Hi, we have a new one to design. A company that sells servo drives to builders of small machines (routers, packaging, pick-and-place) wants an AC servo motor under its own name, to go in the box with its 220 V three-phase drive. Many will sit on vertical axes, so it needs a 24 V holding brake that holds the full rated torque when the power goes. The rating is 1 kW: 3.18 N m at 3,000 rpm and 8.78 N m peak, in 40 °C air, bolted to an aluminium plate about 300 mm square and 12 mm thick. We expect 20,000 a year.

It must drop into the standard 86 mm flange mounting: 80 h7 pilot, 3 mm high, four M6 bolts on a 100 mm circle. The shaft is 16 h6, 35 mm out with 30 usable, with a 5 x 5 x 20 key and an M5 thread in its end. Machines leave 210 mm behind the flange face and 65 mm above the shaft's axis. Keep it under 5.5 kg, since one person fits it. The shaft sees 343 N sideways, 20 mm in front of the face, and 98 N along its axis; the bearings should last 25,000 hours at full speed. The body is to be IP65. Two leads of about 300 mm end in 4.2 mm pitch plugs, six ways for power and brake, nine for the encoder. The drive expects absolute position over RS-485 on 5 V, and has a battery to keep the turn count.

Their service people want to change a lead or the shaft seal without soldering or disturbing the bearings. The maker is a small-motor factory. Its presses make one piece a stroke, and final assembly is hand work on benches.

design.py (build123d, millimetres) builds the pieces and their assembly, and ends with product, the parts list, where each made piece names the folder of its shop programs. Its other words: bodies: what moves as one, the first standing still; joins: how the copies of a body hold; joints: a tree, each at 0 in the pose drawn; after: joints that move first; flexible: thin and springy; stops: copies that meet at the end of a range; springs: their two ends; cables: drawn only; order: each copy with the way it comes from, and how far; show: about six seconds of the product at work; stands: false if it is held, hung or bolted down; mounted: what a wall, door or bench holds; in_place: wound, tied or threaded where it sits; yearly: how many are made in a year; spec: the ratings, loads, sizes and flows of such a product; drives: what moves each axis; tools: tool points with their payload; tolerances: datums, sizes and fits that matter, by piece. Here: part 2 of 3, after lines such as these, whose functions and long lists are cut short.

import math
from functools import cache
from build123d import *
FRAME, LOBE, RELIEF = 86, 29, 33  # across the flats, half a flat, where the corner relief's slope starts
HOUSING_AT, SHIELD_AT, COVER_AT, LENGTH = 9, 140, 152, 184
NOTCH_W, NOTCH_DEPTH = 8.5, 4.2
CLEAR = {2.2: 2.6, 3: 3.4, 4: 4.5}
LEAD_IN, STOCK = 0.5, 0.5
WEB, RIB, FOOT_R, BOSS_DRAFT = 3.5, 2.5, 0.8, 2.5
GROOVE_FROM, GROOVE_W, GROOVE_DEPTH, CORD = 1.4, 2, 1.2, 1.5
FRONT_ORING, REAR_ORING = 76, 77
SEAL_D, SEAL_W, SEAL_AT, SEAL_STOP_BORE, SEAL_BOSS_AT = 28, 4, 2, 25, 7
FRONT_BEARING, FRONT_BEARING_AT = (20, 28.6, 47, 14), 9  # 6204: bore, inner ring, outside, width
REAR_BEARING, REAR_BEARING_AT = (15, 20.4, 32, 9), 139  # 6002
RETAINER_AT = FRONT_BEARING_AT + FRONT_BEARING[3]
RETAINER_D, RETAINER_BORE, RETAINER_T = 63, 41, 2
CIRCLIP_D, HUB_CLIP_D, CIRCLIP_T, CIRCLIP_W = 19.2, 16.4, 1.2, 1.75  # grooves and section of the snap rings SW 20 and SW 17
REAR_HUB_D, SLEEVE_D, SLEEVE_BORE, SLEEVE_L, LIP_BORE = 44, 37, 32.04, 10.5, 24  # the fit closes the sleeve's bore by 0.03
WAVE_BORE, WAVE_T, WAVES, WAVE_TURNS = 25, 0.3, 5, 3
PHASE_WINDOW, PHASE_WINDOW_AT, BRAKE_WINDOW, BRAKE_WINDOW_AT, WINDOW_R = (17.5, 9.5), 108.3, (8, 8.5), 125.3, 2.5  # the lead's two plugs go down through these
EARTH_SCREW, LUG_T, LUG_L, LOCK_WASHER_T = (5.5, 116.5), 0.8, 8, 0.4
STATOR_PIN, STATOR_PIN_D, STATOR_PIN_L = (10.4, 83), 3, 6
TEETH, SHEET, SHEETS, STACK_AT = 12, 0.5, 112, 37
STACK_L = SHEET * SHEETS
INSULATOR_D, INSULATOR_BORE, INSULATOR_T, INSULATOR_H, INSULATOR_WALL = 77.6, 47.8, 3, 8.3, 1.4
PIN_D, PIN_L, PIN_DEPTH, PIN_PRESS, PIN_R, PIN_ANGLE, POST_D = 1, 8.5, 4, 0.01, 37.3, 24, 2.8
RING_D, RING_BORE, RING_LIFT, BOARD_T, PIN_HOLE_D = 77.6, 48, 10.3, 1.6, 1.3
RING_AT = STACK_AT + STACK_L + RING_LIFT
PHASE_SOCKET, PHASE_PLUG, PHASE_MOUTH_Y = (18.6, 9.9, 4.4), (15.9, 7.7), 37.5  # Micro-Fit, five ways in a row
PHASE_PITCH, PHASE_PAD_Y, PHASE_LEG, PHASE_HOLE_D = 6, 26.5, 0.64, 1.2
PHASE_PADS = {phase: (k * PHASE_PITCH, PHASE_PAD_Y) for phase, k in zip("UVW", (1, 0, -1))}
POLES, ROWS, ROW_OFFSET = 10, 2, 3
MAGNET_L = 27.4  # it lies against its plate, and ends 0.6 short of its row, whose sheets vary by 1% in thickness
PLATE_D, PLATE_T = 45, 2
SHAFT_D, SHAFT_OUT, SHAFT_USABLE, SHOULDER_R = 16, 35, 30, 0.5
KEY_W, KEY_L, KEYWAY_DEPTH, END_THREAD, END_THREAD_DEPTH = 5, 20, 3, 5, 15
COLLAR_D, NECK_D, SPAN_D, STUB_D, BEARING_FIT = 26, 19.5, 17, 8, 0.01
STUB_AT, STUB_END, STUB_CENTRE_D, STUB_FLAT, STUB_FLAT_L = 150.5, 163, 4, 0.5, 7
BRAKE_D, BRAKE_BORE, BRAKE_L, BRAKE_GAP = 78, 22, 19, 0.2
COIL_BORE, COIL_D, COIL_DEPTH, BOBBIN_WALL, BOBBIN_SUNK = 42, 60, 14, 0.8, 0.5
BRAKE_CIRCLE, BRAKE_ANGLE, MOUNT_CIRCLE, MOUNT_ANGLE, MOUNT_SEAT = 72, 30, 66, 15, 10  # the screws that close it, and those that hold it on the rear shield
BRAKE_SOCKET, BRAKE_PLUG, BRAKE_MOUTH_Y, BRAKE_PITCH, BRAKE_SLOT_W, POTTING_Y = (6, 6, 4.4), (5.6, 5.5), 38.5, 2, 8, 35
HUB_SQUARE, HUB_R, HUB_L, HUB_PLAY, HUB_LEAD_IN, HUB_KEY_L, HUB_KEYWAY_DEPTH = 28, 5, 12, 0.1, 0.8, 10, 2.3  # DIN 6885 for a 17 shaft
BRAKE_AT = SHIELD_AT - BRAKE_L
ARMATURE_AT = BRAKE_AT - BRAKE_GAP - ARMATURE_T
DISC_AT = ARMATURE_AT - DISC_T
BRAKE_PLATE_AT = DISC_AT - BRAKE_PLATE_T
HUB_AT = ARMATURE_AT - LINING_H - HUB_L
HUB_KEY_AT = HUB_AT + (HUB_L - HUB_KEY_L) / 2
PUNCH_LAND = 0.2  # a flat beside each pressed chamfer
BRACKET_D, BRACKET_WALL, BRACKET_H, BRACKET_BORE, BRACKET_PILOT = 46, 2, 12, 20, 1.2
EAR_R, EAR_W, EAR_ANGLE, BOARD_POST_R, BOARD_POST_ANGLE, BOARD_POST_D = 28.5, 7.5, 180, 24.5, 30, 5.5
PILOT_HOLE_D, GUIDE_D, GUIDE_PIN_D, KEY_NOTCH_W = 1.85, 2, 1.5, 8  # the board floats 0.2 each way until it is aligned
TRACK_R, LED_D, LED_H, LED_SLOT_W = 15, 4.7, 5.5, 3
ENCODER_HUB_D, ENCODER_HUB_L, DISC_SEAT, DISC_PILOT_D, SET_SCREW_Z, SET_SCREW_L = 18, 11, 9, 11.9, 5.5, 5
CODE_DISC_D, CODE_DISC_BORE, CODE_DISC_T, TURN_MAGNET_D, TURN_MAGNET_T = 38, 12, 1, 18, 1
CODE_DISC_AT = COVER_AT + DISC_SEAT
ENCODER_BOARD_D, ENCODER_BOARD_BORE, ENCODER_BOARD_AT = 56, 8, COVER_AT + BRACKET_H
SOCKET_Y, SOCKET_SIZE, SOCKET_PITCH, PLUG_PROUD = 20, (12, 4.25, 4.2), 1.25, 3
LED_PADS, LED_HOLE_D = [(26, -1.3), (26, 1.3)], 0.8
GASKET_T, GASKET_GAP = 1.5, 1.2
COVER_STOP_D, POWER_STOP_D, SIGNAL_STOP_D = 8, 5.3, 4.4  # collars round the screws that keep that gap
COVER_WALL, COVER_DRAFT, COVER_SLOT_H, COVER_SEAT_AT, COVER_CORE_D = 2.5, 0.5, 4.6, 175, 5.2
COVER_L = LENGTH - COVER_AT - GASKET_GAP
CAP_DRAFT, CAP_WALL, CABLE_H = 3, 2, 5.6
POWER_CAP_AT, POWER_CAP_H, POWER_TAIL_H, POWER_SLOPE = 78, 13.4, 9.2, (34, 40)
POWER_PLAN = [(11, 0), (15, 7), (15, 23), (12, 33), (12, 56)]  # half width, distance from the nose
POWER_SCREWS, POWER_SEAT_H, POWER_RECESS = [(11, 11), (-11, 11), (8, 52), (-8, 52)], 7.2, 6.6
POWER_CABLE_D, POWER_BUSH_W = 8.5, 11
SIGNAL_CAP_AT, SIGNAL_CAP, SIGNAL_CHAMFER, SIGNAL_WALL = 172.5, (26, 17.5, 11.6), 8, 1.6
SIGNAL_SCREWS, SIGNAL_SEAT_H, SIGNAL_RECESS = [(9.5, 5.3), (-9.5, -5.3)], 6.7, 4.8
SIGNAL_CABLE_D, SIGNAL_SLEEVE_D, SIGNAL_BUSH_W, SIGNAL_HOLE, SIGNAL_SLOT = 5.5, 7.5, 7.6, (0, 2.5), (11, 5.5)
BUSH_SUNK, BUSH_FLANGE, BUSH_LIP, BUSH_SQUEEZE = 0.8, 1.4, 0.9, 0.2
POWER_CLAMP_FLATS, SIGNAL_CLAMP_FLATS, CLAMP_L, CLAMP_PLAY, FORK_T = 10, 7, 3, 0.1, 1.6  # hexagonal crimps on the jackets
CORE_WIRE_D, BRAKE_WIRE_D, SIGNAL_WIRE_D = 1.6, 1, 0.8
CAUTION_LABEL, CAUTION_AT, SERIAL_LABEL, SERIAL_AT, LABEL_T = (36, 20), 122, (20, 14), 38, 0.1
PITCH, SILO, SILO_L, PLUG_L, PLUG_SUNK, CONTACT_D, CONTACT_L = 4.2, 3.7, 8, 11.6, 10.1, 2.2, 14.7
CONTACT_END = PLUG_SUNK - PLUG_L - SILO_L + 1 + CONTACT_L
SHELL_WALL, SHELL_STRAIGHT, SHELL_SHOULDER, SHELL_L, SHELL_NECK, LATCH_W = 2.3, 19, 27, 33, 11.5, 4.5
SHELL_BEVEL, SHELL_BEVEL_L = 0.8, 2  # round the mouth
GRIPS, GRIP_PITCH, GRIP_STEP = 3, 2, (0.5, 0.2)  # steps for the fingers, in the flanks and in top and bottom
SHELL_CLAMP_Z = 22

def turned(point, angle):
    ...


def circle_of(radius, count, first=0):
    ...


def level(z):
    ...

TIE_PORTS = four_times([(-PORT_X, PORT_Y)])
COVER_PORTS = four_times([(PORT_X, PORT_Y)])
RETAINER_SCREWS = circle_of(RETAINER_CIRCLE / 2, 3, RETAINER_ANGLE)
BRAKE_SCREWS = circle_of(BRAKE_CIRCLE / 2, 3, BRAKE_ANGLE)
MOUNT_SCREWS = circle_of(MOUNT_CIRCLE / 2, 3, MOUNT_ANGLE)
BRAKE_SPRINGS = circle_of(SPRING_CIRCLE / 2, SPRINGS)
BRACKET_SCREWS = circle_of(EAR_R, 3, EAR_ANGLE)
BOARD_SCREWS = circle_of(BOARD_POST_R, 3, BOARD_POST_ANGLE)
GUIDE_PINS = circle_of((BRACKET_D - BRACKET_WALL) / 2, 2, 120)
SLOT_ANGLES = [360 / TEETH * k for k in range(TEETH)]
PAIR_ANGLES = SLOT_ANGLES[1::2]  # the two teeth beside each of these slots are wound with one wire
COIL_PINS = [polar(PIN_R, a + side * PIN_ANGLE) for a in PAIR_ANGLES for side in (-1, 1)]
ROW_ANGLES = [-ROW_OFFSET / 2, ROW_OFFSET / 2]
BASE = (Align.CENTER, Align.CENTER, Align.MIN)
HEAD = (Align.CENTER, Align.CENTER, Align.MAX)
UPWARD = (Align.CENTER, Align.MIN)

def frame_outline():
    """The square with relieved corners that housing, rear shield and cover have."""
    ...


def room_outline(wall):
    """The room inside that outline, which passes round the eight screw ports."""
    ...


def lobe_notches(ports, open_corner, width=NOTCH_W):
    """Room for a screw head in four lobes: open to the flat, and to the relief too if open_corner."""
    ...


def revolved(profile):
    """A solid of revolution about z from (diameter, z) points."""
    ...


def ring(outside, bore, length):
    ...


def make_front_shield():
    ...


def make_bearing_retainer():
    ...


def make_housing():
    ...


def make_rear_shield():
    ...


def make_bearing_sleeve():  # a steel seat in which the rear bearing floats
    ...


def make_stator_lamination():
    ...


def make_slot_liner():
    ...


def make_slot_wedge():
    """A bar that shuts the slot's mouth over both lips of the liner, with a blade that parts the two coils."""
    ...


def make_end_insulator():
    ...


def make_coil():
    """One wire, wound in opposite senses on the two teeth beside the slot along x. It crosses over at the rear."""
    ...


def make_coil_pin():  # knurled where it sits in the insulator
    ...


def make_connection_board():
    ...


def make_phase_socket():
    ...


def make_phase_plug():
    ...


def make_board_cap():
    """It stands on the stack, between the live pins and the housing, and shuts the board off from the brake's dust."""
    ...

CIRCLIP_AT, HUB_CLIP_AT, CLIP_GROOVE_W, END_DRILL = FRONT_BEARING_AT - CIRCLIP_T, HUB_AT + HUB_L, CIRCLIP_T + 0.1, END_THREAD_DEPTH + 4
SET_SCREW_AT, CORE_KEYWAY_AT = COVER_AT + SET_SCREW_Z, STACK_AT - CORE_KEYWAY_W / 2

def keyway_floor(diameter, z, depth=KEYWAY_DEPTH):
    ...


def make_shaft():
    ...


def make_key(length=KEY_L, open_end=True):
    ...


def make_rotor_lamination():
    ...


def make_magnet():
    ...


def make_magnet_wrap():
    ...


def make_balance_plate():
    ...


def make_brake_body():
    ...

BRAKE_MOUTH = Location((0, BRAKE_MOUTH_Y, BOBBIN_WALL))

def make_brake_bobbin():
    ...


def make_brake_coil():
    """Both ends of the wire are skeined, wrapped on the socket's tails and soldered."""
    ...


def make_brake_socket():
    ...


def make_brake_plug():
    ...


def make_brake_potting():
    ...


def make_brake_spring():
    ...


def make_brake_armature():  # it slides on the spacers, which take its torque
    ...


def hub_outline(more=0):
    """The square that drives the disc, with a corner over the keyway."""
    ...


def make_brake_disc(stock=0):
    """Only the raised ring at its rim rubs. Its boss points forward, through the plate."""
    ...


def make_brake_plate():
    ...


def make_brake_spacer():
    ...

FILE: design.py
def hub_bore_outline(bore):
    with BuildSketch() as outline:
        Circle(bore / 2)
        RectangleRounded(KEY_W + 0.05, SPAN_D / 2 + HUB_KEYWAY_DEPTH, 0.25, align=UPWARD)
    return outline.sketch


def make_brake_hub(bore=SPAN_D):  # a sliding fit, between the shaft's shoulder and a snap ring
    with BuildPart() as part:
        extrude(hub_outline(), amount=HUB_L - HUB_LEAD_IN)
        with BuildSketch(level(HUB_L - HUB_LEAD_IN)):
            add(hub_outline(-PUNCH_LAND))
        extrude(amount=HUB_LEAD_IN, taper=45)
        extrude(hub_bore_outline(bore), amount=HUB_L, mode=Mode.SUBTRACT)
    return part.part


# Encoder
def make_encoder_bracket():
    wall = BRACKET_WALL
    with BuildPart() as part:
        with BuildSketch():
            Circle(BRACKET_D / 2)
            with PolarLocations(EAR_R - EAR_W / 2, 3, EAR_ANGLE):
                SlotCenterToCenter(EAR_W, EAR_W)
        extrude(amount=wall, taper=0.6)
        with BuildSketch():
            Circle(BRACKET_D / 2)
            with PolarLocations(BOARD_POST_R - wall, 3, BOARD_POST_ANGLE):
                SlotCenterToCenter(2 * wall, BOARD_POST_D)
        extrude(amount=BRACKET_H, taper=0.6)
        with BuildSketch(level(BRACKET_H)):
            Circle(BRACKET_D / 2 - wall)
        extrude(amount=wall - BRACKET_H, taper=0.6, mode=Mode.SUBTRACT)
        with BuildSketch():  # pilot in the rear shield's bore
            Circle(LIP_BORE / 2 - 0.05)
        extrude(amount=-BRACKET_PILOT)
        with BuildSketch(level(wall)), Locations((TRACK_R, 0)):  # the LED's holder
            Circle(LED_D / 2 + 1.3)
        extrude(amount=LED_H - 1.5, taper=0.6)
        with BuildSketch(level(BRACKET_H)):
            with Locations((TRACK_R, 0)):
                Circle(LED_D / 2 + 0.13)
                Rectangle(BRACKET_D / 2, LED_SLOT_W, align=(Align.MIN, Align.CENTER))
        extrude(amount=wall - BRACKET_H, taper=0.6, mode=Mode.SUBTRACT)
        with BuildSketch(level(BRACKET_H)):  # a notch for the set screw's key and the feeler gauge
            Rectangle(KEY_NOTCH_W, BRACKET_D, align=UPWARD)
        extrude(amount=wall - BRACKET_H, taper=0.6, mode=Mode.SUBTRACT)
        with BuildSketch(level(BRACKET_H)), Locations(*GUIDE_PINS):
            Circle(GUIDE_PIN_D / 2)
        extrude(amount=BOARD_T + 0.6, taper=1)
        with BuildSketch(level(BRACKET_H)), Locations(*BOARD_SCREWS):
            Circle(PILOT_HOLE_D / 2 + 0.03)
        extrude(amount=-7, taper=0.5, mode=Mode.SUBTRACT)
        Hole(BRACKET_BORE / 2)
        with Locations(*BRACKET_SCREWS):
            Hole(CLEAR[3] / 2)
    return part.part


ENCODER_HUB_PROFILE = [(ENCODER_HUB_D, 0), (ENCODER_HUB_D, DISC_SEAT), (DISC_PILOT_D, DISC_SEAT), (DISC_PILOT_D, ENCODER_HUB_L - 0.3), (DISC_PILOT_D - 0.6, ENCODER_HUB_L)]


def make_encoder_hub():  # it slides on the stub to set the disc's gap, and its set screw bears on the stub's flat
    with BuildPart() as part:
        add(revolved([*ENCODER_HUB_PROFILE, (STUB_D, ENCODER_HUB_L), (STUB_D, LEAD_IN), (STUB_D + 2 * LEAD_IN, 0)]))
        with BuildSketch(Plane.XZ), Locations((0, SET_SCREW_Z)):
            Circle(1.5)
        extrude(amount=-ENCODER_HUB_D, mode=Mode.SUBTRACT)
    return part.part


def make_code_disc():
    return ring(CODE_DISC_D, CODE_DISC_BORE, CODE_DISC_T)


def make_turn_magnet():
    return ring(TURN_MAGNET_D, CODE_DISC_BORE, TURN_MAGNET_T)


def make_led():
    with BuildPart() as part:
        Cylinder(LED_D / 2, LED_H, align=BASE)
        fillet(part.edges().sort_by(Axis.Z)[-1], 1.5)
    return part.part


def make_encoder_board():
    with BuildPart() as part:
        with BuildSketch():
            Circle(ENCODER_BOARD_D / 2)
            Circle(ENCODER_BOARD_BORE / 2, mode=Mode.SUBTRACT)
            with Locations(*BOARD_SCREWS):
                Circle(CLEAR[2.2] / 2, mode=Mode.SUBTRACT)
            with Locations(*GUIDE_PINS):
                Circle(GUIDE_D / 2, mode=Mode.SUBTRACT)
            with Locations(*LED_PADS):
                Circle(LED_HOLE_D / 2, mode=Mode.SUBTRACT)
        extrude(amount=BOARD_T)
    return part.part


def make_photo_chip():
    with BuildPart() as part:
        Box(5, 5, 0.9, align=HEAD)
    return part.part


def make_board_socket():
    wide, deep, high = SOCKET_SIZE
    with BuildPart() as part:
        Box(wide, deep, high, align=BASE)
        with BuildSketch(level(high)):
            Rectangle(wide - 2, deep - 1.4)
            Rectangle(2, deep / 2, align=(Align.CENTER, Align.MIN))
        extrude(amount=1 - high, mode=Mode.SUBTRACT)
    return part.part


def make_board_plug():
    wide, deep, high = SOCKET_SIZE
    with BuildPart() as part:
        with BuildSketch(level(1)):
            Rectangle(wide - 2, deep - 1.4)
            Rectangle(2, deep / 2, align=(Align.CENTER, Align.MIN))  # its key
        extrude(amount=high - 1 + PLUG_PROUD)
    return part.part


# Cover and outlets
COVER_TOP = Plane(origin=(0, FRAME / 2, SIGNAL_CAP_AT - COVER_AT - GASKET_GAP), x_dir=(-1, 0, 0), z_dir=(0, 1, 0))


def gasket_stops(screws, d):
    with BuildPart() as part:
        with Locations(*screws):
            Cylinder(d / 2, GASKET_GAP, align=HEAD)
    return part.part


def cover_top_holes():  # a slot that the board's plug passes, and two blind holes for the outlet's screws
    with BuildPart() as part:
        with BuildSketch(COVER_TOP):
            with Locations(SIGNAL_HOLE):
                RectangleRounded(*SIGNAL_SLOT, 1.5)
            with Locations(*SIGNAL_SCREWS):
                Circle(PILOT_HOLE_D / 2 + 0.03)
        extrude(amount=-6, taper=0.6)
    return part.part


@cache
def make_encoder_cover():
    seat = COVER_SEAT_AT - COVER_AT - GASKET_GAP
    with BuildPart() as part:
        extrude(frame_outline(), amount=COVER_L, taper=COVER_DRAFT)
        chamfer(part.faces().sort_by(Axis.Z)[-1].edges(), 0.6)
        with BuildSketch(COVER_TOP):  # a level seat for the outlet
            Rectangle(SIGNAL_CAP[0] + 0.5, SIGNAL_CAP[1] + 0.5)
        extrude(amount=-1)
        extrude(room_outline(COVER_WALL), amount=COVER_L - COVER_WALL, taper=0.6, mode=Mode.SUBTRACT)
        extrude(lobe_notches(TIE_PORTS, True), amount=COVER_SLOT_H, taper=1, mode=Mode.SUBTRACT)
        with BuildSketch(level(COVER_L)):
            add(lobe_notches(COVER_PORTS, True))
        extrude(amount=seat - COVER_L, taper=1, mode=Mode.SUBTRACT)
        add(gasket_stops(COVER_PORTS, COVER_STOP_D))
        for ports, depth in ((TIE_PORTS, COVER_L - COVER_WALL), (COVER_PORTS, seat - 3)):  # cored lobes
            with BuildSketch(level(-GASKET_GAP)), Locations(*ports):
                Circle(COVER_CORE_D / 2)
            extrude(amount=depth + GASKET_GAP, taper=0.6, mode=Mode.SUBTRACT)
        with Locations(*COVER_PORTS):
            Hole(CLEAR[3] / 2)
        with BuildSketch(level(COVER_L - COVER_WALL)):  # ribs for the outlet's screws
            with Locations(*[(-x, FRAME / 2 - COVER_WALL / 2) for x, _ in SIGNAL_SCREWS]):
                Rectangle(4.8, 6.2, align=(Align.CENTER, Align.MAX))
        extrude(amount=-SIGNAL_CAP[1] - 1, taper=0.6)
        add(cover_top_holes(), mode=Mode.SUBTRACT)
    return part.part


def cover_gasket_outline():
    with BuildSketch() as outline:
        add(frame_outline())
        add(room_outline(WEB), mode=Mode.SUBTRACT)
        for ports in (TIE_PORTS, COVER_PORTS):  # it passes inside all eight screws
            add(lobe_notches(ports, True), mode=Mode.SUBTRACT)
    return outline.sketch


def power_plan(inset=0):
    side = [(x - inset, min(max(y, inset), POWER_PLAN[-1][1] - inset)) for x, y in POWER_PLAN]
    with BuildSketch() as plan:
        Polygon(*side, *[(-x, y) for x, y in reversed(side)], align=None)
    return plan.sketch


def power_block(inset):
    """The outlet's outside, or with an inset the room in it: a high front and a low tail."""
    high, low, end = POWER_CAP_H - inset, POWER_TAIL_H - inset, POWER_PLAN[-1][1]
    with BuildPart() as part:
        extrude(power_plan(inset), amount=high, taper=CAP_DRAFT)
        with BuildSketch(Plane.YZ):
            Polygon((POWER_SLOPE[0] - inset / 3, high), (POWER_SLOPE[1] - inset / 3, low), (end, low), (end, high), align=None)
        extrude(amount=FRAME / 2, both=True, mode=Mode.SUBTRACT)
    return part.part


def arch(width, foot=0.0):
    """The opening for a cable bush, and the bush's own section."""
    with BuildSketch() as outline:
        with BuildLine():
            Polyline((width / 2, CABLE_H), (width / 2 + 0.15, foot), (-width / 2 - 0.15, foot), (-width / 2, CABLE_H))
            ThreePointArc((-width / 2, CABLE_H), (0, CABLE_H + width / 2), (width / 2, CABLE_H))
        make_face()
    return outline.sketch


def recess_outline(screws, width, corner):
    """Room for screw heads, open to the side; corner says which of them are open to the end as well."""
    with BuildSketch() as outline:
        for (x, y), end in zip(screws, corner):
            with Locations((x + math.copysign(width / 2, x), y + end * width / 2)):
                RectangleRounded(2 * width, width * (1 + abs(end)), width / 2 - 0.3)
    return outline.sketch


def bush_depth(wall):
    return wall + 0.6


def clamp_depth(wall):
    return bush_depth(wall) + BUSH_FLANGE + FORK_T


def clamp_pocket(mouth, cable, flats, wall, reach, ceiling):
    """A fork before the crimped ring and one behind it take pull and push; the walls between them hold its flats against twist."""
    front = mouth.origin - mouth.z_dir * clamp_depth(wall)
    long, wide = CLAMP_L + 2 * CLAMP_PLAY, flats + CLAMP_PLAY
    with BuildPart() as part:
        with BuildSketch(Plane(origin=front + (0, 0, ceiling), x_dir=mouth.x_dir, z_dir=(0, 0, 1))):
            Rectangle(2 * reach, FORK_T + 0.05, align=(Align.CENTER, Align.MAX))
            Rectangle(wide + 2 * FORK_T, long + FORK_T, align=UPWARD)
            Rectangle(wide, long, align=UPWARD, mode=Mode.SUBTRACT)
            Rectangle(cable, 4 * long, mode=Mode.SUBTRACT)
        extrude(amount=-ceiling, taper=0.6)
    return part.part


POWER_MOUTH = Plane.XZ
POWER_CORNERS, SIGNAL_CORNERS = (0, 0, 1, 1), (1, -1)


@cache
def make_power_outlet():
    with BuildPart() as part:
        add(power_block(0))
        with BuildSketch(level(POWER_CAP_H)):
            add(recess_outline(POWER_SCREWS, POWER_RECESS + 2.6, POWER_CORNERS))
        bosses = extrude(amount=-POWER_CAP_H, taper=1, mode=Mode.PRIVATE)
        add(power_block(CAP_WALL) - bosses, mode=Mode.SUBTRACT)
        with BuildSketch(level(POWER_CAP_H)):
            add(recess_outline(POWER_SCREWS, POWER_RECESS, POWER_CORNERS))
        extrude(amount=POWER_SEAT_H - POWER_CAP_H, taper=1, mode=Mode.SUBTRACT)
        add(gasket_stops(POWER_SCREWS, POWER_STOP_D))
        with BuildSketch(level(-GASKET_GAP)), Locations(*POWER_SCREWS):
            Circle(CLEAR[3] / 2 + 0.1)
        extrude(amount=POWER_SEAT_H + GASKET_GAP, taper=0.8, mode=Mode.SUBTRACT)
        add(clamp_pocket(POWER_MOUTH, POWER_CABLE_D, POWER_CLAMP_FLATS, CAP_WALL, 12.2, POWER_CAP_H - CAP_WALL))
        with BuildSketch(POWER_MOUTH):
            add(arch(POWER_BUSH_W))
        extrude(amount=-CAP_WALL - 1, mode=Mode.SUBTRACT)
    return part.part


def power_gasket_outline():
    with BuildSketch() as outline:
        add(power_plan())
        start = PHASE_WINDOW_AT - PHASE_WINDOW[1] / 2 - 0.5
        with Locations((0, start - POWER_CAP_AT)):  # one opening round both plugs and the earth lug
            for wide, end in ((PHASE_WINDOW[0] + 0.5, EARTH_SCREW[1] + 4.5), (BRAKE_WINDOW[0], BRAKE_WINDOW_AT + BRAKE_WINDOW[1] / 2)):
                RectangleRounded(wide, end - start, WINDOW_R, align=UPWARD, mode=Mode.SUBTRACT)
        with Locations(*POWER_SCREWS):
            Circle(POWER_STOP_D / 2 + 0.05, mode=Mode.SUBTRACT)
    return outline.sketch


def signal_plan(inset=0):
    x, y, cut = SIGNAL_CAP[0] / 2 - inset, SIGNAL_CAP[1] / 2 - inset, SIGNAL_CHAMFER - inset * (2 - math.sqrt(2))
    with BuildSketch() as plan:
        Polygon((-x, -y), (x - cut, -y), (x, cut - y), (x, y), (-x, y), align=None)
    return plan.sketch


SIGNAL_MOUTH = Plane(origin=((SIGNAL_CAP[0] - SIGNAL_CHAMFER) / 2, (SIGNAL_CHAMFER - SIGNAL_CAP[1]) / 2, 0), x_dir=(1, 1, 0), z_dir=(1, -1, 0))


@cache
def make_signal_outlet():
    high = SIGNAL_CAP[2]
    with BuildPart() as part:
        extrude(signal_plan(), amount=high, taper=CAP_DRAFT)
        chamfer(part.faces().sort_by(Axis.Z)[-1].edges(), 0.6)
        with BuildSketch(level(high)):
            add(recess_outline(SIGNAL_SCREWS, SIGNAL_RECESS + 2.4, SIGNAL_CORNERS))
        bosses = extrude(amount=-high, taper=1, mode=Mode.PRIVATE)
        add(extrude(signal_plan(SIGNAL_WALL), amount=high - SIGNAL_WALL, taper=CAP_DRAFT, mode=Mode.PRIVATE) - bosses, mode=Mode.SUBTRACT)
        add(clamp_pocket(SIGNAL_MOUTH, SIGNAL_CABLE_D, SIGNAL_CLAMP_FLATS, SIGNAL_WALL, 7.6, high - SIGNAL_WALL))
        with BuildSketch(level(high)):
            add(recess_outline(SIGNAL_SCREWS, SIGNAL_RECESS, SIGNAL_CORNERS))
        extrude(amount=SIGNAL_SEAT_H - high, taper=1, mode=Mode.SUBTRACT)
        add(gasket_stops(SIGNAL_SCREWS, SIGNAL_STOP_D))
        with BuildSketch(level(-GASKET_GAP)), Locations(*SIGNAL_SCREWS):
            Circle(CLEAR[2.2] / 2 + 0.05)
        extrude(amount=SIGNAL_SEAT_H + GASKET_GAP, taper=0.8, mode=Mode.SUBTRACT)
        with BuildSketch(SIGNAL_MOUTH):
            add(arch(SIGNAL_BUSH_W))
        extrude(amount=-SIGNAL_WALL - 1, mode=Mode.SUBTRACT)
    return part.part


def signal_gasket_outline():
    with BuildSketch() as outline:
        add(signal_plan())
        with Locations(SIGNAL_HOLE):
            RectangleRounded(*SIGNAL_SLOT, 1.5, mode=Mode.SUBTRACT)
        with Locations(*SIGNAL_SCREWS):
            Circle(SIGNAL_STOP_D / 2 + 0.05, mode=Mode.SUBTRACT)
    return outline.sketch


def gasket(outline):
    with BuildPart() as part:
        extrude(outline, amount=GASKET_T)
    return part.part


def make_cover_gasket():
    return gasket(cover_gasket_outline())


def make_power_gasket():
    return gasket(power_gasket_outline())


def make_signal_gasket():
    return gasket(signal_gasket_outline())


def cable_bush(width, cable, wall):
    """It fills the outlet's arch and grips the jacket; its flange bears on the wall from inside."""
    with BuildPart() as part:
        with BuildSketch(level(-BUSH_SUNK)):
            add(arch(width + 2 * BUSH_SQUEEZE, -BUSH_SQUEEZE))
        extrude(amount=BUSH_SUNK - bush_depth(wall))
        with BuildSketch(level(-bush_depth(wall))):
            add(arch(width + 2 * BUSH_SQUEEZE, -BUSH_SQUEEZE))
            Rectangle(width + 2 * BUSH_LIP, CABLE_H + width / 3, align=(Align.CENTER, Align.MIN))
        extrude(amount=-BUSH_FLANGE)
        with Locations((0, CABLE_H)):
            Hole(cable / 2 - BUSH_SQUEEZE / 2)
    return part.part


def make_power_bush():
    return cable_bush(POWER_BUSH_W, POWER_CABLE_D, CAP_WALL)


def make_signal_bush():
    return cable_bush(SIGNAL_BUSH_W, SIGNAL_CABLE_D, SIGNAL_WALL)


def clamp_outline(flats):
    with BuildSketch() as outline:
        RegularPolygon(flats / 2, 6, major_radius=False)
        fillet(outline.vertices(), flats / 4.5)
    return outline.sketch


def make_cable_clamp(cable, flats):  # crimped to a hexagon on the jacket, at each end of a lead
    with BuildPart() as part:
        extrude(clamp_outline(flats), amount=CLAMP_L)
        Hole(cable / 2)
    return part.part


def make_earth_lug():
    with BuildPart() as part:
        with BuildSketch():
            Circle(2.75)
            Rectangle(3, LUG_L, align=(Align.CENTER, Align.MAX))
            Circle(1.6, mode=Mode.SUBTRACT)
        extrude(amount=LUG_T)
        with BuildSketch(Plane.XZ.offset(LUG_L - 3.5)), Locations((0, 1.6)):
            Circle(1.55)
            Circle(0.8, mode=Mode.SUBTRACT)
        extrude(amount=3.5)
    return part.part


def label_outline(size):
    with BuildSketch() as outline:
        RectangleRounded(*size, 2)
    return outline.sketch


def make_caution_label():
    with BuildPart() as part:
        extrude(label_outline(CAUTION_LABEL), amount=LABEL_T)
    return part.part


def make_serial_label():
    with BuildPart() as part:
        extrude(label_outline(SERIAL_LABEL), amount=LABEL_T)
    return part.part


# Plugs: z runs from the back shell's mouth toward the cable
def plug_size(rows):
    return 3 * PITCH + 1.2, rows * PITCH + 1.2


def shell_size(rows):
    return [size + 2 * SHELL_WALL for size in plug_size(rows)]


def cavities(rows):
    return [((column - 1) * PITCH, ((rows - 1) / 2 - row) * PITCH) for row in range(rows) for column in range(3)]


def make_plug(rows):
    wide, high = plug_size(rows)
    front = PLUG_SUNK - PLUG_L
    with BuildPart() as part:
        with BuildSketch(level(front)):
            RectangleRounded(wide, high, 0.5)
        extrude(amount=PLUG_L)
        with BuildSketch(level(front)):
            for k, place in enumerate(cavities(rows)):
                with Locations(place):
                    RectangleRounded(SILO, SILO, 1.2 if k % 4 in (1, 2) else 0.4)  # the rounded ones key it
        extrude(amount=-SILO_L)
        with BuildSketch(Plane.YZ):  # latch
            top = high / 2
            Polygon((top, front), (top + 1.8, front), (top + 1.8, -5), (top + 0.9, -5), (top + 1.6, -6.8), (top + 2.9, -6.8), (top + 3.1, 0.5), (top + 4, 1.5), (top + 4, 6), (top + 2.4, 6), (top + 1.8, 1), (top, 1), align=None)
        extrude(amount=LATCH_W / 2, both=True)
        with Locations(*cavities(rows)):
            Hole(CONTACT_D / 2)
    return part.part


def make_contact():
    return ring(CONTACT_D, CONTACT_D - 0.6, CONTACT_L)


def shell_room(rows, flats):
    """The inside of a back shell: the plug's seat, a funnel, and a pocket that holds the jacket's crimped ring."""
    wide, high = plug_size(rows)
    with BuildPart() as part:
        with BuildSketch():
            RectangleRounded(wide + 0.25, high + 0.25, 0.6)
        extrude(amount=PLUG_SUNK, taper=0.6)
        for z, less in ((PLUG_SUNK, 1), (SHELL_STRAIGHT - 2, 1.3), (SHELL_CLAMP_Z - 0.5, 3.5)):
            with BuildSketch(level(z)):
                RectangleRounded(wide - less, high - less, 2)
        loft(ruled=True)
        for z, draft in ((0, 0.5), (SHELL_CLAMP_Z + CLAMP_L, 0)):
            with BuildSketch(level(z)):
                add(clamp_outline(flats + CLAMP_PLAY + draft))
        loft(ruled=True)
    return part.part


def latch_notch(rows):
    with BuildPart() as part:
        with BuildSketch(), Locations((0, shell_size(rows)[1] / 2 - 1)):
            Rectangle(LATCH_W + 2.5, 2 * SHELL_WALL)
        extrude(amount=7.5, taper=1)
    return part.part


def back_shell(rows, flats, cable, sleeve):
    wide, high = shell_size(rows)
    with BuildPart() as part:
        for z, less, r in ((0, 2 * SHELL_BEVEL, 1.5 - SHELL_BEVEL), (SHELL_BEVEL_L, 0, 1.5), (SHELL_STRAIGHT, 0.4, 1.5)):
            with BuildSketch(level(z)):
                RectangleRounded(wide - less, high - less, r)
        loft(ruled=True)
        for k in range(1, GRIPS + 1):
            start = SHELL_STRAIGHT + (k - 1) * GRIP_PITCH
            with BuildSketch(level(start)):
                RectangleRounded(wide - 0.4 - 2 * k * GRIP_STEP[0], high - 0.4 - 2 * k * GRIP_STEP[1], 1.5 + k / 2)
            extrude(amount=GRIP_PITCH if k < GRIPS else SHELL_SHOULDER - start, taper=2)
        with BuildSketch(level(SHELL_SHOULDER)):
            Circle(SHELL_NECK / 2 + 0.2)
        extrude(amount=SHELL_L - SHELL_SHOULDER, taper=2)
        add(shell_room(rows, flats), mode=Mode.SUBTRACT)
        add(latch_notch(rows), mode=Mode.SUBTRACT)
        floor = SHELL_CLAMP_Z + CLAMP_L
        add(revolved([(0, floor), (cable + 0.1, floor), (cable + 0.15, SHELL_SHOULDER), (sleeve + 0.2, SHELL_SHOULDER + 0.5), (sleeve + 0.35, SHELL_L), (0, SHELL_L)]), mode=Mode.SUBTRACT)
    return part.part


def make_power_shell():
    return back_shell(2, POWER_CLAMP_FLATS, POWER_CABLE_D, POWER_CABLE_D)


def make_signal_shell():
    return back_shell(3, SIGNAL_CLAMP_FLATS, SIGNAL_CABLE_D, SIGNAL_SLEEVE_D)


# Standard parts
def cap_screw(size, length):
    head, key = {3: (5.5, 2.5), 4: (7, 3)}[size]
    with BuildPart() as part:
        Cylinder(head / 2, size, align=BASE)
        chamfer(part.edges().sort_by(Axis.Z)[-1], size / 10)
        Cylinder(size / 2, length, align=HEAD)
        with BuildSketch(level(size)):
            RegularPolygon(key / 2, 6, major_radius=False)
        extrude(amount=-0.55 * size, mode=Mode.SUBTRACT)
    return part.part

def pan_screw(size, length):
    head, high, point = {2.2: (4.2, 1.8, 1.76), 3: (5.6, 2.4, 0.36)}[size]
    with BuildPart() as part:
        add(revolved([(0, -length), (max(size - 2 * point, 0.4), -length), (size, point - length), (size, 0), (head, 0), (head, high), (0, high)]))
        fillet(part.edges().sort_by(Axis.Z)[-1], high / 2)
        with BuildSketch(level(high)):
            Rectangle(head / 2, size / 5)
            Rectangle(size / 5, head / 2)
        extrude(amount=-high / 2, mode=Mode.SUBTRACT)
    return part.part


def set_screw(size, length):
    with BuildPart() as part:
        add(revolved([(0, -length), (size - 0.72, -length), (size, 0.36 - length), (size, 0), (0, 0)]))
        with BuildSketch():
            RegularPolygon(size / 4, 6, major_radius=False)
        extrude(amount=-2, mode=Mode.SUBTRACT)
    return part.part


def make_lock_washer():
    with BuildPart() as part:
        with BuildSketch():
            Circle(3)
            Circle(1.6, mode=Mode.SUBTRACT)
            with PolarLocations(3, 6):
                Rectangle(1.4, 1, mode=Mode.SUBTRACT)
        extrude(amount=LOCK_WASHER_T)
    return part.part


def make_stator_pin():
    d, long = STATOR_PIN_D, STATOR_PIN_L
    return revolved([(0, 0), (d - 0.6, 0), (d, 0.3), (d, long - 0.3), (d - 0.6, long), (0, long)])


def inner_ring(bearing):
    bore, inner, _, width = bearing
    return revolved([(bore + 0.6, 0), (inner, 0), (inner, width), (bore + 0.6, width), (bore, width - 0.3), (bore, 0.3)])


def outer_ring(bearing):
    _, inner, outside, width = bearing
    side = [(inner + 0.2, 0.3), (outside - 5, 0.3), (outside - 5, 0), (outside - 0.6, 0), (outside, 0.3)]
    return revolved([*side, *[(d, width - z) for d, z in reversed(side)]])


def o_ring(bore):
    with BuildPart() as part:
        Torus((bore + CORD) / 2, CORD / 2)
    return part.part


def make_seal_case():
    return revolved([(21.5, 0), (SEAL_D, 0), (SEAL_D, SEAL_W), (SEAL_D - 1.2, SEAL_W), (SEAL_D - 1.2, 0.6), (21.5, 0.6)])


def make_seal_lip():
    shaft = FRONT_BEARING[0]
    return revolved([(shaft + 0.3, 0.2), (21.5, 0.2), (21.5, 0.6), (SEAL_D - 1.2, 0.6), (SEAL_D - 1.2, 1.4), (23, 1.4), (23, SEAL_W - 0.4), (21.5, SEAL_W - 0.4), (shaft - 0.3, SEAL_W - 1.2), (21.2, 1.4)])


def make_circlip(groove):  # without lugs, so that the front one passes the seal's seat
    with BuildPart() as part:
        with BuildSketch():
            Circle(groove / 2 + CIRCLIP_W)
            Circle(groove / 2, mode=Mode.SUBTRACT)
            Rectangle(2, groove, align=UPWARD, mode=Mode.SUBTRACT)
        extrude(amount=CIRCLIP_T)
    return part.part


def make_wave_washer():
    """Three wavy turns, crest to crest, as fitted."""
    turn = (SHIELD_AT + SLEEVE_L - REAR_BEARING_AT - REAR_BEARING[3]) / WAVE_TURNS
    wave = [(0, 0), (0.1, 0), (0.4, 1), (0.6, 1), (0.9, 0), (1, 0)]  # share of its length, and of its rise
    with BuildPart() as one:
        for along, up in wave:
            with BuildSketch(Plane.XZ.rotated((0, 0, 360 / WAVES * along))), Locations((WAVE_BORE / 2, up * (turn - WAVE_T))):
                Rectangle((REAR_BEARING[2] - 0.4 - WAVE_BORE) / 2, WAVE_T, align=Align.MIN)
        loft(ruled=True)
    with BuildPart() as part:
        for k in range(WAVE_TURNS):
            with Locations((0, 0, k * turn)), PolarLocations(0, WAVES, 180 / WAVES * k):
                add(one.part)
    return part.part


# Places
AXIS_H = FRAME / 2
MOTOR = Location(Plane(origin=(0, 0, AXIS_H), x_dir=(-1, 0, 0), z_dir=(0, 1, 0)))
FORWARD = Location((0, 0, 0), (0, 180, 0))
POWER_OUTLET = Location((0, POWER_CAP_AT, FRAME + GASKET_GAP))
SIGNAL_OUTLET = Location((0, SIGNAL_CAP_AT, FRAME + GASKET_GAP))


def at(station, place=(0, 0), angle=0):
    return MOTOR * Location((*place, station), angle)


def on_floor(x, y, rows, yaw, pitch, roll):
    wide, high = shell_size(rows)
    corner = turned((wide / 2 - 1.5, high / 2 - 1.5), roll)[1] + 1.5
    lift = turned((corner, SHELL_BEVEL_L), pitch)[0]
    return Location((x, y, lift), yaw) * Rotation(pitch, 0, 0) * Location((0, 0, 0), MOTOR.orientation) * Rotation(0, 0, roll)


POWER_PLUG = on_floor(190, -12, 2, 5, 4, 8)
SIGNAL_PLUG = on_floor(206.5, 16, 3, 13, 1, 7)
SIGNAL_WAYS = [1, 2, 4, 5, 6, 7, 8]  # the cavities that have a contact
CABLE_Z = FRAME + GASKET_GAP + CABLE_H
PHASE_MOUTH = at(RING_AT + BOARD_T, (0, PHASE_MOUTH_Y))
EARTH_LUG = Location((-EARTH_SCREW[0], EARTH_SCREW[1], FRAME), 90)
BOBBIN = at(BRAKE_AT + BOBBIN_SUNK)


def in_pocket(outlet, mouth, wall):
    """A lead's crimped ring, with its flats upright."""
    return outlet * mouth.location * Location((0, CABLE_H, -clamp_depth(wall) - CLAMP_PLAY - CLAMP_L), 90)


if __name__ == "__main__":
    stator_sheet, rotor_sheet, magnet = make_stator_lamination(), make_rotor_lamination(), make_magnet()
    liner, wedge, insulator, coil, pin, plate = make_slot_liner(), make_slot_wedge(), make_end_insulator(), make_coil(), make_coil_pin(), make_balance_plate()
    spring, spacer, contact = make_brake_spring(), make_brake_spacer(), make_contact()
    m4x12, m4x20, m3x8, m3x16, m3x30 = cap_screw(4, 12), cap_screw(4, 20), pan_screw(3, 8), cap_screw(3, 16), cap_screw(3, 30)
    m3x12, board_screw, signal_screw = pan_screw(3, 12), pan_screw(2.2, 6.5), pan_screw(2.2, 13)
    power_clamp, signal_clamp = make_cable_clamp(POWER_CABLE_D, POWER_CLAMP_FLATS), make_cable_clamp(SIGNAL_CABLE_D, SIGNAL_CLAMP_FLATS)
    packs = [at(STACK_AT, angle=ROW_ANGLES[0]), at(STACK_AT + STACK_L, angle=ROW_ANGLES[1]) * FORWARD]
    under_cap = Location((0, 0, -(GASKET_T + GASKET_GAP) / 2))
    assembly = Compound(children=[
        at(0) * make_front_shield(),  # Front shield-1
        at(HOUSING_AT) * make_housing(),  # Housing-1
        at(SHIELD_AT) * make_rear_shield(),  # Rear shield-1
        *[at(NOTCH_DEPTH, p) * FORWARD * m4x12 for p in TIE_PORTS],  # Front screw
        *[at(COVER_AT, p) * m4x20 for p in TIE_PORTS],  # Rear screw
        at(HOUSING_AT + GROOVE_FROM + GROOVE_W / 2) * o_ring(FRONT_ORING),  # Front O-ring-1
        at(SHIELD_AT - GROOVE_FROM - GROOVE_W / 2) * o_ring(REAR_ORING),  # Rear O-ring-1
        at(SEAL_AT) * make_seal_case(),  # Seal case-1
        at(SEAL_AT) * make_seal_lip(),  # Seal lip-1
        at(FRONT_BEARING_AT) * inner_ring(FRONT_BEARING),  # Front bearing inner-1
        at(FRONT_BEARING_AT) * outer_ring(FRONT_BEARING),  # Front bearing outer-1
        at(CIRCLIP_AT) * make_circlip(CIRCLIP_D),  # Circlip-1
        at(RETAINER_AT) * make_bearing_retainer(),  # Bearing retainer-1
        *[at(RETAINER_AT + RETAINER_T, p) * m3x12 for p in RETAINER_SCREWS],  # Retainer screw
        at(SHIELD_AT) * make_bearing_sleeve(),  # Bearing sleeve-1
        at(REAR_BEARING_AT) * inner_ring(REAR_BEARING),  # Rear bearing inner-1
        at(REAR_BEARING_AT) * outer_ring(REAR_BEARING),  # Rear bearing outer-1
        at(REAR_BEARING_AT + REAR_BEARING[3]) * make_wave_washer(),  # Wave washer-1
        *[at(STACK_AT + k * SHEET) * stator_sheet for k in range(SHEETS)],  # Stator lamination
        *[at(STACK_AT - INSULATOR_T, angle=a) * liner for a in SLOT_ANGLES],  # Slot liner
        *[at(STACK_AT - INSULATOR_T, angle=a) * wedge for a in SLOT_ANGLES],  # Slot wedge
        at(STACK_AT) * FORWARD * insulator,  # End insulator-1
        at(STACK_AT + STACK_L) * insulator,  # End insulator-2
        *[at(STACK_AT + STACK_L + INSULATOR_H - PIN_DEPTH, p) * pin for p in COIL_PINS],  # Coil pin
        *[at(STACK_AT, angle=a) * coil for a in PAIR_ANGLES],  # Coil
        at(RING_AT) * make_connection_board(),  # Connection board-1
        PHASE_MOUTH * make_phase_socket(),  # Phase socket-1
        PHASE_MOUTH * make_phase_plug(),  # Phase plug-1
        at(STACK_AT + STACK_L) * make_board_cap(),  # Board cap-1
        Location((-STATOR_PIN[0], STATOR_PIN[1], FRAME - STATOR_PIN_L)) * make_stator_pin(),  # Stator pin-1
        at(0) * make_shaft(),  # Shaft-1
        MOTOR * keyway_floor(SHAFT_D, -SHAFT_OUT).location * make_key(),  # Key-1
        *[at(z) * plate for z in (STACK_AT - PLATE_T, STACK_AT + STACK_L)],  # Balance plate
        *[pack * Location((0, 0, k * SHEET)) * rotor_sheet for pack in packs for k in range(SHEETS // ROWS)],  # Rotor lamination
        *[at(STACK_AT + row * (STACK_L - MAGNET_L), angle=ROW_ANGLES[row] + 360 / POLES * k) * magnet for row in range(ROWS) for k in range(POLES)],  # Magnet
        at(STACK_AT) * make_magnet_wrap(),  # Magnet wrap-1
        MOTOR * keyway_floor(SPAN_D, HUB_KEY_AT).location * make_key(HUB_KEY_L, False),  # Hub key-1
        at(HUB_AT) * make_brake_hub(),  # Brake hub-1
        at(HUB_CLIP_AT) * make_circlip(HUB_CLIP_D),  # Hub clip-1
        at(BRAKE_AT) * make_brake_body(),  # Brake body-1
        BOBBIN * make_brake_bobbin(),  # Brake bobbin-1
        BOBBIN * make_brake_coil(),  # Brake coil-1
        BOBBIN * make_brake_potting(),  # Brake potting-1
        BOBBIN * BRAKE_MOUTH * make_brake_socket(),  # Brake socket-1
        BOBBIN * BRAKE_MOUTH * make_brake_plug(),  # Brake plug-1
        *[at(BRAKE_AT - BRAKE_GAP, p) * spring for p in BRAKE_SPRINGS],  # Brake spring
        at(ARMATURE_AT) * make_brake_armature(),  # Brake armature-1
        at(DISC_AT) * make_brake_disc(),  # Brake disc-1
        *[at(DISC_AT, p) * spacer for p in BRAKE_SCREWS],  # Brake spacer
        at(BRAKE_PLATE_AT) * make_brake_plate(),  # Brake plate-1
        *[at(BRAKE_PLATE_AT, p) * FORWARD * m3x16 for p in BRAKE_SCREWS],  # Brake screw
        *[at(SHIELD_AT + MOUNT_SEAT, p) * m3x16 for p in MOUNT_SCREWS],  # Brake mount screw
        at(COVER_AT) * make_encoder_bracket(),  # Encoder bracket-1
        *[at(COVER_AT + BRACKET_WALL, p) * m3x8 for p in BRACKET_SCREWS],  # Bracket screw
        at(COVER_AT + BRACKET_WALL, (TRACK_R, 0)) * make_led(),  # Encoder LED-1
        at(COVER_AT) * make_encoder_hub(),  # Encoder hub-1
        at(CODE_DISC_AT) * make_code_disc(),  # Code disc-1
        at(CODE_DISC_AT + CODE_DISC_T) * make_turn_magnet(),  # Turn magnet-1
        Location((0, SET_SCREW_AT, AXIS_H + STUB_D / 2 - STUB_FLAT + SET_SCREW_L)) * set_screw(3, SET_SCREW_L),  # Hub screw-1
        at(ENCODER_BOARD_AT) * make_encoder_board(),  # Encoder board-1
        at(ENCODER_BOARD_AT, (TRACK_R, 0)) * make_photo_chip(),  # Photo chip-1
        at(ENCODER_BOARD_AT + BOARD_T, (0, SOCKET_Y)) * make_board_socket(),  # Board socket-1
        at(ENCODER_BOARD_AT + BOARD_T, (0, SOCKET_Y)) * make_board_plug(),  # Board plug-1
        *[at(ENCODER_BOARD_AT + BOARD_T, p) * board_screw for p in BOARD_SCREWS],  # Board screw
        at(COVER_AT - (GASKET_T - GASKET_GAP) / 2) * make_cover_gasket(),  # Cover gasket-1
        at(COVER_AT + GASKET_GAP) * make_encoder_cover(),  # Encoder cover-1
        *[at(COVER_SEAT_AT, p) * m3x30 for p in COVER_PORTS],  # Cover screw
        EARTH_LUG * make_earth_lug(),  # Earth lug-1
        EARTH_LUG * Location((0, 0, LUG_T)) * make_lock_washer(),  # Lock washer-1
        EARTH_LUG * Location((0, 0, LUG_T + LOCK_WASHER_T)) * pan_screw(3, 5),  # Earth screw-1
        POWER_OUTLET * under_cap * make_power_gasket(),  # Power gasket-1
        POWER_OUTLET * make_power_outlet(),  # Power outlet-1
        POWER_OUTLET * POWER_MOUTH.location * make_power_bush(),  # Power bush-1
        in_pocket(POWER_OUTLET, POWER_MOUTH, CAP_WALL) * power_clamp,  # Power clamp-1
        *[POWER_OUTLET * Location((*p, POWER_SEAT_H)) * m3x12 for p in POWER_SCREWS],  # Power outlet screw
        SIGNAL_OUTLET * under_cap * make_signal_gasket(),  # Signal gasket-1
        SIGNAL_OUTLET * make_signal_outlet(),  # Signal outlet-1
        SIGNAL_OUTLET * SIGNAL_MOUTH.location * make_signal_bush(),  # Signal bush-1
        in_pocket(SIGNAL_OUTLET, SIGNAL_MOUTH, SIGNAL_WALL) * signal_clamp,  # Signal clamp-1
        *[SIGNAL_OUTLET * Location((*p, SIGNAL_SEAT_H)) * signal_screw for p in SIGNAL_SCREWS],  # Signal outlet screw
        POWER_PLUG * make_plug(2),  # Power plug-1
        POWER_PLUG * make_power_shell(),  # Power shell-1
        POWER_PLUG * Location((0, 0, SHELL_CLAMP_Z)) * power_clamp,  # Power clamp-2
        *[POWER_PLUG * Location((*p, CONTACT_END)) * FORWARD * contact for p in cavities(2)],  # Power contact
        SIGNAL_PLUG * make_plug(3),  # Signal plug-1
        SIGNAL_PLUG * make_signal_shell(),  # Signal shell-1
        SIGNAL_PLUG * Location((0, 0, SHELL_CLAMP_Z)) * signal_clamp,  # Signal clamp-2
        *[SIGNAL_PLUG * Location((*cavities(3)[k], CONTACT_END)) * FORWARD * contact for k in SIGNAL_WAYS],  # Signal contact
        Location(Plane.YZ) * Location((CAUTION_AT, AXIS_H, FRAME / 2)) * make_caution_label(),  # Caution label-1
        Location((0, SERIAL_AT, FRAME), 90) * make_serial_label(),  # Serial label-1
    ])


def copies(piece, count, first=1):
    return [f"{piece}-{k}" for k in range(first, first + count)]


def chain(names, how):
    return [[a, b, how] for a, b in zip(names, names[1:])]


def put(names, way, travel):
    return {"put": [names] if isinstance(names, str) else names, "from": way, "travel": travel}


def spot(place, *point):
    return (place * Location(point)).position


def run(d, finish, *steps):
    """A cable through (point, direction) pairs."""
    return {"d": d, "finish": finish, "through": [["frame", [round(v, 2) for v in Vector(p)], [round(v, 3) for v in Vector(w).normalized()]] for p, w in steps]}


def lead(d, points):
    """A jacket through the points. It is straight between the first two and between the last two, where it is gripped."""
    points = [Vector(p) for p in points]
    legs = [b - a for a, b in zip(points, points[1:])]
    bends = [a.normalized() * b.length + b.normalized() * a.length for a, b in zip(legs[1:-2], legs[2:-1])]
    return run(d, "#2b2b30 rubber", *zip(points, [legs[0], legs[0], *bends, legs[-1], legs[-1]]))


FRONT, REAR, UP, DOWN = [0, -1, 0], [0, 1, 0], [0, 0, 1], [0, 0, -1]
JACKET_END, SIGNAL_JACKET, SHELL_JACKET = POWER_CAP_AT + 11, 8.5, SHELL_CLAMP_Z - 0.5
SIGNAL_EXIT = SIGNAL_OUTLET * SIGNAL_MOUTH.location
INWARD = -SIGNAL_MOUTH.z_dir
POWER_WAY, SIGNAL_WAY = (spot(plug, 0, 0, -1) - plug.position for plug in (POWER_PLUG, SIGNAL_PLUG))
POWER_ROUTE = [(0, JACKET_END, CABLE_Z), (0, POWER_CAP_AT + 2, CABLE_Z), (8, 61, 92), (27, 53, 92), (56, 53, 86.5), (84, 55, 72), (114, 59, 50), (140, 61, 31), (164, 57, 18), (182, 42, 12)]
SIGNAL_ROUTE = [spot(SIGNAL_EXIT, 0, CABLE_H, -SIGNAL_JACKET), spot(SIGNAL_EXIT, 0, CABLE_H, -1), (14.5, 153, 95), (16, 133, 97), (28, 114, 94), (61, 96, 81)]
SLEEVE_ROUTE = [(101, 82, 54.5), (110, 81, 48.5), (141, 79, 28), (165, 77, 17), (187, 68, 11.5), spot(SIGNAL_PLUG, 0, 0, SHELL_L)]
POWER_CORES = {"U": "red", "V": "white", "W": "black", "earth": "green", "brake +": "yellow", "brake -": "blue"}
SIGNAL_CORES = {"5 V": "brown", "0 V": "blue", "data +": "white", "data -": "grey", "battery +": "red", "battery -": "black", "screen": "green"}


def phase_core(k, colour):
    """From the jacket's end over and down into its way of the phase plug."""
    way, bend = spot(PHASE_MOUTH, list(PHASE_PADS.values())[k][0], PHASE_PLUG[1], PHASE_SOCKET[2] / 2), 5.2
    return run(CORE_WIRE_D, colour + " plastic", ((2.2 * (k - 1), JACKET_END, CABLE_Z), REAR), (way + Vector(0, -bend, bend), REAR), (way, DOWN))


def earth_core(colour):
    """From the jacket's end, past the phase plug, round to its lug."""
    barrel, bend = spot(EARTH_LUG, 0, -LUG_L, CORE_WIRE_D), 5.5
    return run(CORE_WIRE_D, colour + " plastic", ((1, JACKET_END, CABLE_Z - 2.2), REAR), ((barrel.X + bend + 0.3, PHASE_WINDOW_AT - 3, CABLE_Z - 2.8), REAR),
               (barrel + Vector(bend, -bend, 2), (0, 4, -1)), (barrel, (-1, 0, 0)))


def brake_core(side, colour):
    """From the jacket's end, between the phases and over the earth lug, down into the brake plug."""
    way, bend = spot(BOBBIN * BRAKE_MOUTH, -side * BRAKE_PITCH / 2, BRAKE_PLUG[1], BRAKE_SOCKET[2] / 2), 4.5
    return run(BRAKE_WIRE_D, colour + " plastic", ((0.6 * side, JACKET_END, CABLE_Z + 2), REAR), ((side * PHASE_PITCH / 2, PHASE_WINDOW_AT - 3, CABLE_Z + 2), REAR),
               (way + Vector(0, -bend, bend), REAR), (way, DOWN))


def signal_core(k, colour):
    """From the jacket's end through the cover's top to the plug on the encoder board, with a loop that lets the cover come off."""
    u, v = [(0, 0), *circle_of(1, 6)][k]
    hole, x = spot(SIGNAL_OUTLET, *SIGNAL_HOLE, 0) + Vector(1, 1, 0).normalized() * u + INWARD * v, (k - 3) * SOCKET_PITCH
    mouth, high, low, bend = ENCODER_BOARD_AT + BOARD_T + SOCKET_SIZE[2] + PLUG_PROUD, AXIS_H + SOCKET_Y, AXIS_H - SOCKET_Y, 2.5
    return run(SIGNAL_WIRE_D, colour + " plastic", (spot(SIGNAL_EXIT, u, CABLE_H + v, -SIGNAL_JACKET), INWARD), (hole, DOWN), (hole - Vector(0, 0, 4), DOWN),
               ((x, mouth + 3 * bend, high + 5), DOWN), ((x, mouth + 3 * bend, low), DOWN), ((x, mouth + 2 * bend, low - bend), FRONT), ((x, mouth + bend, low), UP),
               ((x, mouth + bend, high - bend), UP), ((x, mouth, high), FRONT))


def plug_cores(plug, way, places, colours, d):
    return [run(d, colour + " plastic", (spot(plug, x / 3, y / 3, SHELL_JACKET), way), (spot(plug, x, y, PLUG_SUNK), way), (spot(plug, x, y, CONTACT_END), way))
            for (x, y), colour in zip(places, colours.values())]


STATOR, ROTOR = copies("Stator lamination", SHEETS), copies("Rotor lamination", SHEETS)
PACKS, MAGNETS = [ROTOR[:SHEETS // ROWS], ROTOR[SHEETS // ROWS:]], copies("Magnet", POLES * ROWS)
COILS, LINERS, WEDGES, PINS = copies("Coil", len(PAIR_ANGLES)), copies("Slot liner", TEETH), copies("Slot wedge", TEETH), copies("Coil pin", len(COIL_PINS))
BLACK, BLACK_PLASTIC = "#232021 paint", "#232123 plastic"


def made(name, material, finish, **more):
    return {name: {"folder": name.lower().replace(" ", "_"), "material": material, "finish": finish, **more}}


product = {
    "name": "AC servo motor with brake, 86 mm, 1 kW",
    "yearly": 20000,
    "pieces": {
        **made("Front shield", "aluminium A380", "aluminium", inside=BLACK),  # painted black all over, then turned bright
        **made("Housing", "aluminium 6063-T6", BLACK),
        **made("Rear shield", "aluminium A380", BLACK),
        **made("Bearing retainer", "structural steel S355", "zinc steel"),
        **made("Bearing sleeve", "steel C45", "steel"),
        **made("Stator lamination", "electrical steel M400-50A", "steel"),
        **made("Slot liner", "PET", "white plastic"),  # class F slot laminate, the film faced with aramid paper
        **made("Slot wedge", "PBT-GF30 V0", "#e6dfc8 plastic"),
        **made("End insulator", "PBT-GF30 V0", "#e6dfc8 plastic"),
        **made("Coil pin", "brass C260", "tin"),
        **made("Connection board", "FR4", "green plastic"),
        **made("Board cap", "PBT-GF30 V0", "#e6dfc8 plastic"),
        **made("Shaft", "steel C45", "steel"),
        **made("Rotor lamination", "electrical steel M400-50A", "steel"),
        **made("Balance plate", "aluminium 5052-H32", "aluminium"),
        **made("Brake body", "sintered steel", "steel"),
        **made("Brake bobbin", "PBT-GF30 V0", "#e6dfc8 plastic"),
        **made("Brake spring", "spring steel", "steel"),
        **made("Brake armature", "steel DC01", "steel"),
        **made("Brake disc", "bakelite", "#5a4632 plastic"),  # a metal-free friction grade, with a static friction of 0.25 at least from new to 150 C
        **made("Brake plate", "steel DC01", "steel"),
        **made("Brake spacer", "free-cutting steel 11SMnPb30", "steel"),
        **made("Brake hub", "sintered steel", "steel"),
        **made("Encoder bracket", "PBT-GF30 V0", BLACK_PLASTIC),
        **made("Encoder hub", "aluminium 6061-T6", "aluminium"),
        **made("Encoder board", "FR4", "green plastic"),
        **made("Encoder cover", "PBT-GF30 V0", BLACK_PLASTIC),
        **made("Cover gasket", "rubber NBR", "black rubber"),
        **made("Power outlet", "PA6-GF30 V0", BLACK_PLASTIC),
        **made("Power gasket", "rubber NBR", "black rubber"),
        **made("Power bush", "rubber NBR", "black rubber"),
        **made("Signal outlet", "PA6-GF30 V0", BLACK_PLASTIC),
        **made("Signal gasket", "rubber NBR", "black rubber"),
        **made("Signal bush", "rubber NBR", "black rubber"),
        **made("Power shell", "PA6-GF30 V0", "#2e2d31 plastic"),
        **made("Signal shell", "PA6-GF30 V0", "#2e2d31 plastic"),
        **made("Caution label", "PET", "#e4e0b4 plastic"),
        **made("Serial label", "PET", "white plastic"),
        "Coil": {"bought": "enamelled copper wire 0.75 class F, 39 turns wound on each of two teeth, 0.46 ohm", "material": "copper", "finish": "copper", "grams": 47},
        "Brake coil": {"bought": "enamelled copper wire 0.265 class F, 900 turns wound on the bobbin, 24 V 13 W", "material": "copper", "finish": "copper", "grams": 72},
        "Brake potting": {"bought": "epoxy potting resin, class F", "material": "resin", "finish": "black plastic", "grams": 3},
        "Magnet": {"bought": f"NdFeB N42SH arc magnet R20 x 3 x {MAGNET_L}, 30 degrees, nickel plated", "material": "steel", "finish": "nickel", "grams": 6.9},
        "Magnet wrap": {"bought": "resin-bonded glass banding tape 0.25", "material": "glass", "finish": "#d9c98a plastic", "grams": 3.7},
        "Front bearing inner": {"bought": "BEARING 6204"},
        "Front bearing outer": {"bought": "BEARING 6204"},
        "Rear bearing inner": {"bought": "BEARING 6002"},
        "Rear bearing outer": {"bought": "BEARING 6002"},
        "Seal case": {"bought": "steel-cased shaft seal 20x28x4 NBR", "material": "steel", "finish": "zinc steel", "grams": 2.5},
        "Seal lip": {"bought": "steel-cased shaft seal 20x28x4 NBR", "material": "rubber NBR", "finish": "black rubber", "grams": 0.5},
        "Front O-ring": {"bought": f"ORING {FRONT_ORING}x{CORD}", "material": "rubber NBR"},
        "Rear O-ring": {"bought": f"ORING {REAR_ORING}x{CORD}", "material": "rubber NBR"},
        "Circlip": {"bought": "snap ring circlip SW 20, 1.2 thick", "material": "spring steel", "finish": "blackened steel", "grams": 1.05, "flexible": True},
        "Hub clip": {"bought": "snap ring circlip SW 17, 1.2 thick", "material": "spring steel", "finish": "blackened steel", "grams": 0.9, "flexible": True},
        # It pushes the shaft forward by more than the rated thrust of 98 N, so that the front bearing never unloads
        "Wave washer": {"bought": "crest-to-crest wave washer 32 x 25 x 0.3, 3 turns of 5 waves, 70 N/mm, free height 4.35, 130 N at 2.5", "material": "spring steel", "finish": "blackened steel", "grams": 2.1, "flexible": True},
        "Key": {"bought": "parallel key DIN 6885 5x5x20, one end round", "material": "steel C45", "finish": "steel", "grams": 3.8},
        "Hub key": {"bought": "parallel key DIN 6885 A 5x5x10", "material": "steel C45", "finish": "steel", "grams": 1.75},
        "Code disc": {"bought": "chrome on glass encoder disc 38 x 12 x 1", "material": "glass", "finish": "clear", "grams": 2.6},
        # At the latches its field outweighs the one that the released brake sends out of the shaft's end
        "Turn magnet": {"bought": "NdFeB N35SH ring magnet 18 x 12 x 1, magnetised across its diameter, nickel plated", "material": "steel", "finish": "nickel", "grams": 1.05},
        "Encoder LED": {"bought": "collimated infrared LED 850 nm 50 mA, 4.7 can", "material": "steel", "finish": "nickel", "grams": 0.3},
        "Photo chip": {"bought": "phased-array encoder photo chip, optoQFN 5 x 5, 3.3 V", "material": "glass", "finish": "black plastic", "grams": 0.1},
        "Board socket": {"bought": "socket JST GH BM07B, 7 ways", "material": "PA6", "finish": "white plastic", "grams": 0.2},
        "Board plug": {"bought": "plug JST GH GHR-07V with contacts", "material": "PA6", "finish": "white plastic", "grams": 0.2},
        "Phase socket": {"bought": "right-angle socket Micro-Fit+ 3.0, 5 ways with the second and fourth empty, gold plated, 600 V 13 A, 125 C", "material": "PBT-GF30 V0", "finish": "black plastic", "grams": 1},
        "Phase plug": {"bought": "latching plug Micro-Fit+ 3.0, 5 ways with 3 gold-plated contacts, 600 V 13 A, 125 C", "material": "PA6-GF30 V0", "finish": "black plastic", "grams": 1.2},
        "Brake socket": {"bought": "socket 2.0 pitch, 2 ways, 3 A, 125 C", "material": "PBT-GF30 V0", "finish": "white plastic", "grams": 0.2},
        "Brake plug": {"bought": "latching plug 2.0 pitch, 2 ways with contacts, 3 A, 125 C", "material": "PA6", "finish": "white plastic", "grams": 0.3},
        "Lock washer": {"bought": "toothed lock washer DIN 6797 A 3.2", "material": "spring steel", "finish": "zinc steel", "grams": 0.05},
        "Stator pin": {"bought": f"ISO2338 {STATOR_PIN_D}x{STATOR_PIN_L}"},
        "Earth lug": {"bought": "ring terminal M3 for 0.75 mm2", "material": "copper", "finish": "tin", "grams": 0.4},
        "Power clamp": {"bought": "cable crimp ring 8.5, crimped to a hexagon of 10", "material": "brass C260", "finish": "tin", "grams": 0.7},
        "Signal clamp": {"bought": "cable crimp ring 5.5, crimped to a hexagon of 7", "material": "brass C260", "finish": "tin", "grams": 0.45},
        "Power plug": {"bought": "plug housing Mini-Fit 4.2, 6 ways, 600 V", "material": "PA6", "finish": "#232123 plastic", "grams": 1.8},
        "Signal plug": {"bought": "plug housing 4.2 pitch, 9 ways", "material": "PA6", "finish": "#232123 plastic", "grams": 2.6},
        "Power contact": {"bought": "crimp socket contact 4.2 pitch, 13 A", "material": "brass C260", "finish": "brass", "grams": 0.2},
        "Signal contact": {"bought": "crimp socket contact 4.2 pitch, gold flashed", "material": "brass C260", "finish": "brass", "grams": 0.2},
        # Every machine screw is set with thread locker
        "Front screw": {"bought": "ISO4762 M4x12", "finish": "blackened steel"},
        "Rear screw": {"bought": "ISO4762 M4x20", "finish": "blackened steel"},
        "Retainer screw": {"bought": "ISO7045 M3x12"},
        "Brake screw": {"bought": "ISO4762 M3x16"},
        "Brake mount screw": {"bought": "ISO4762 M3x16"},
        "Bracket screw": {"bought": "ISO7045 M3x8"},
        "Hub screw": {"bought": f"ISO4026 M3x{SET_SCREW_L}"},
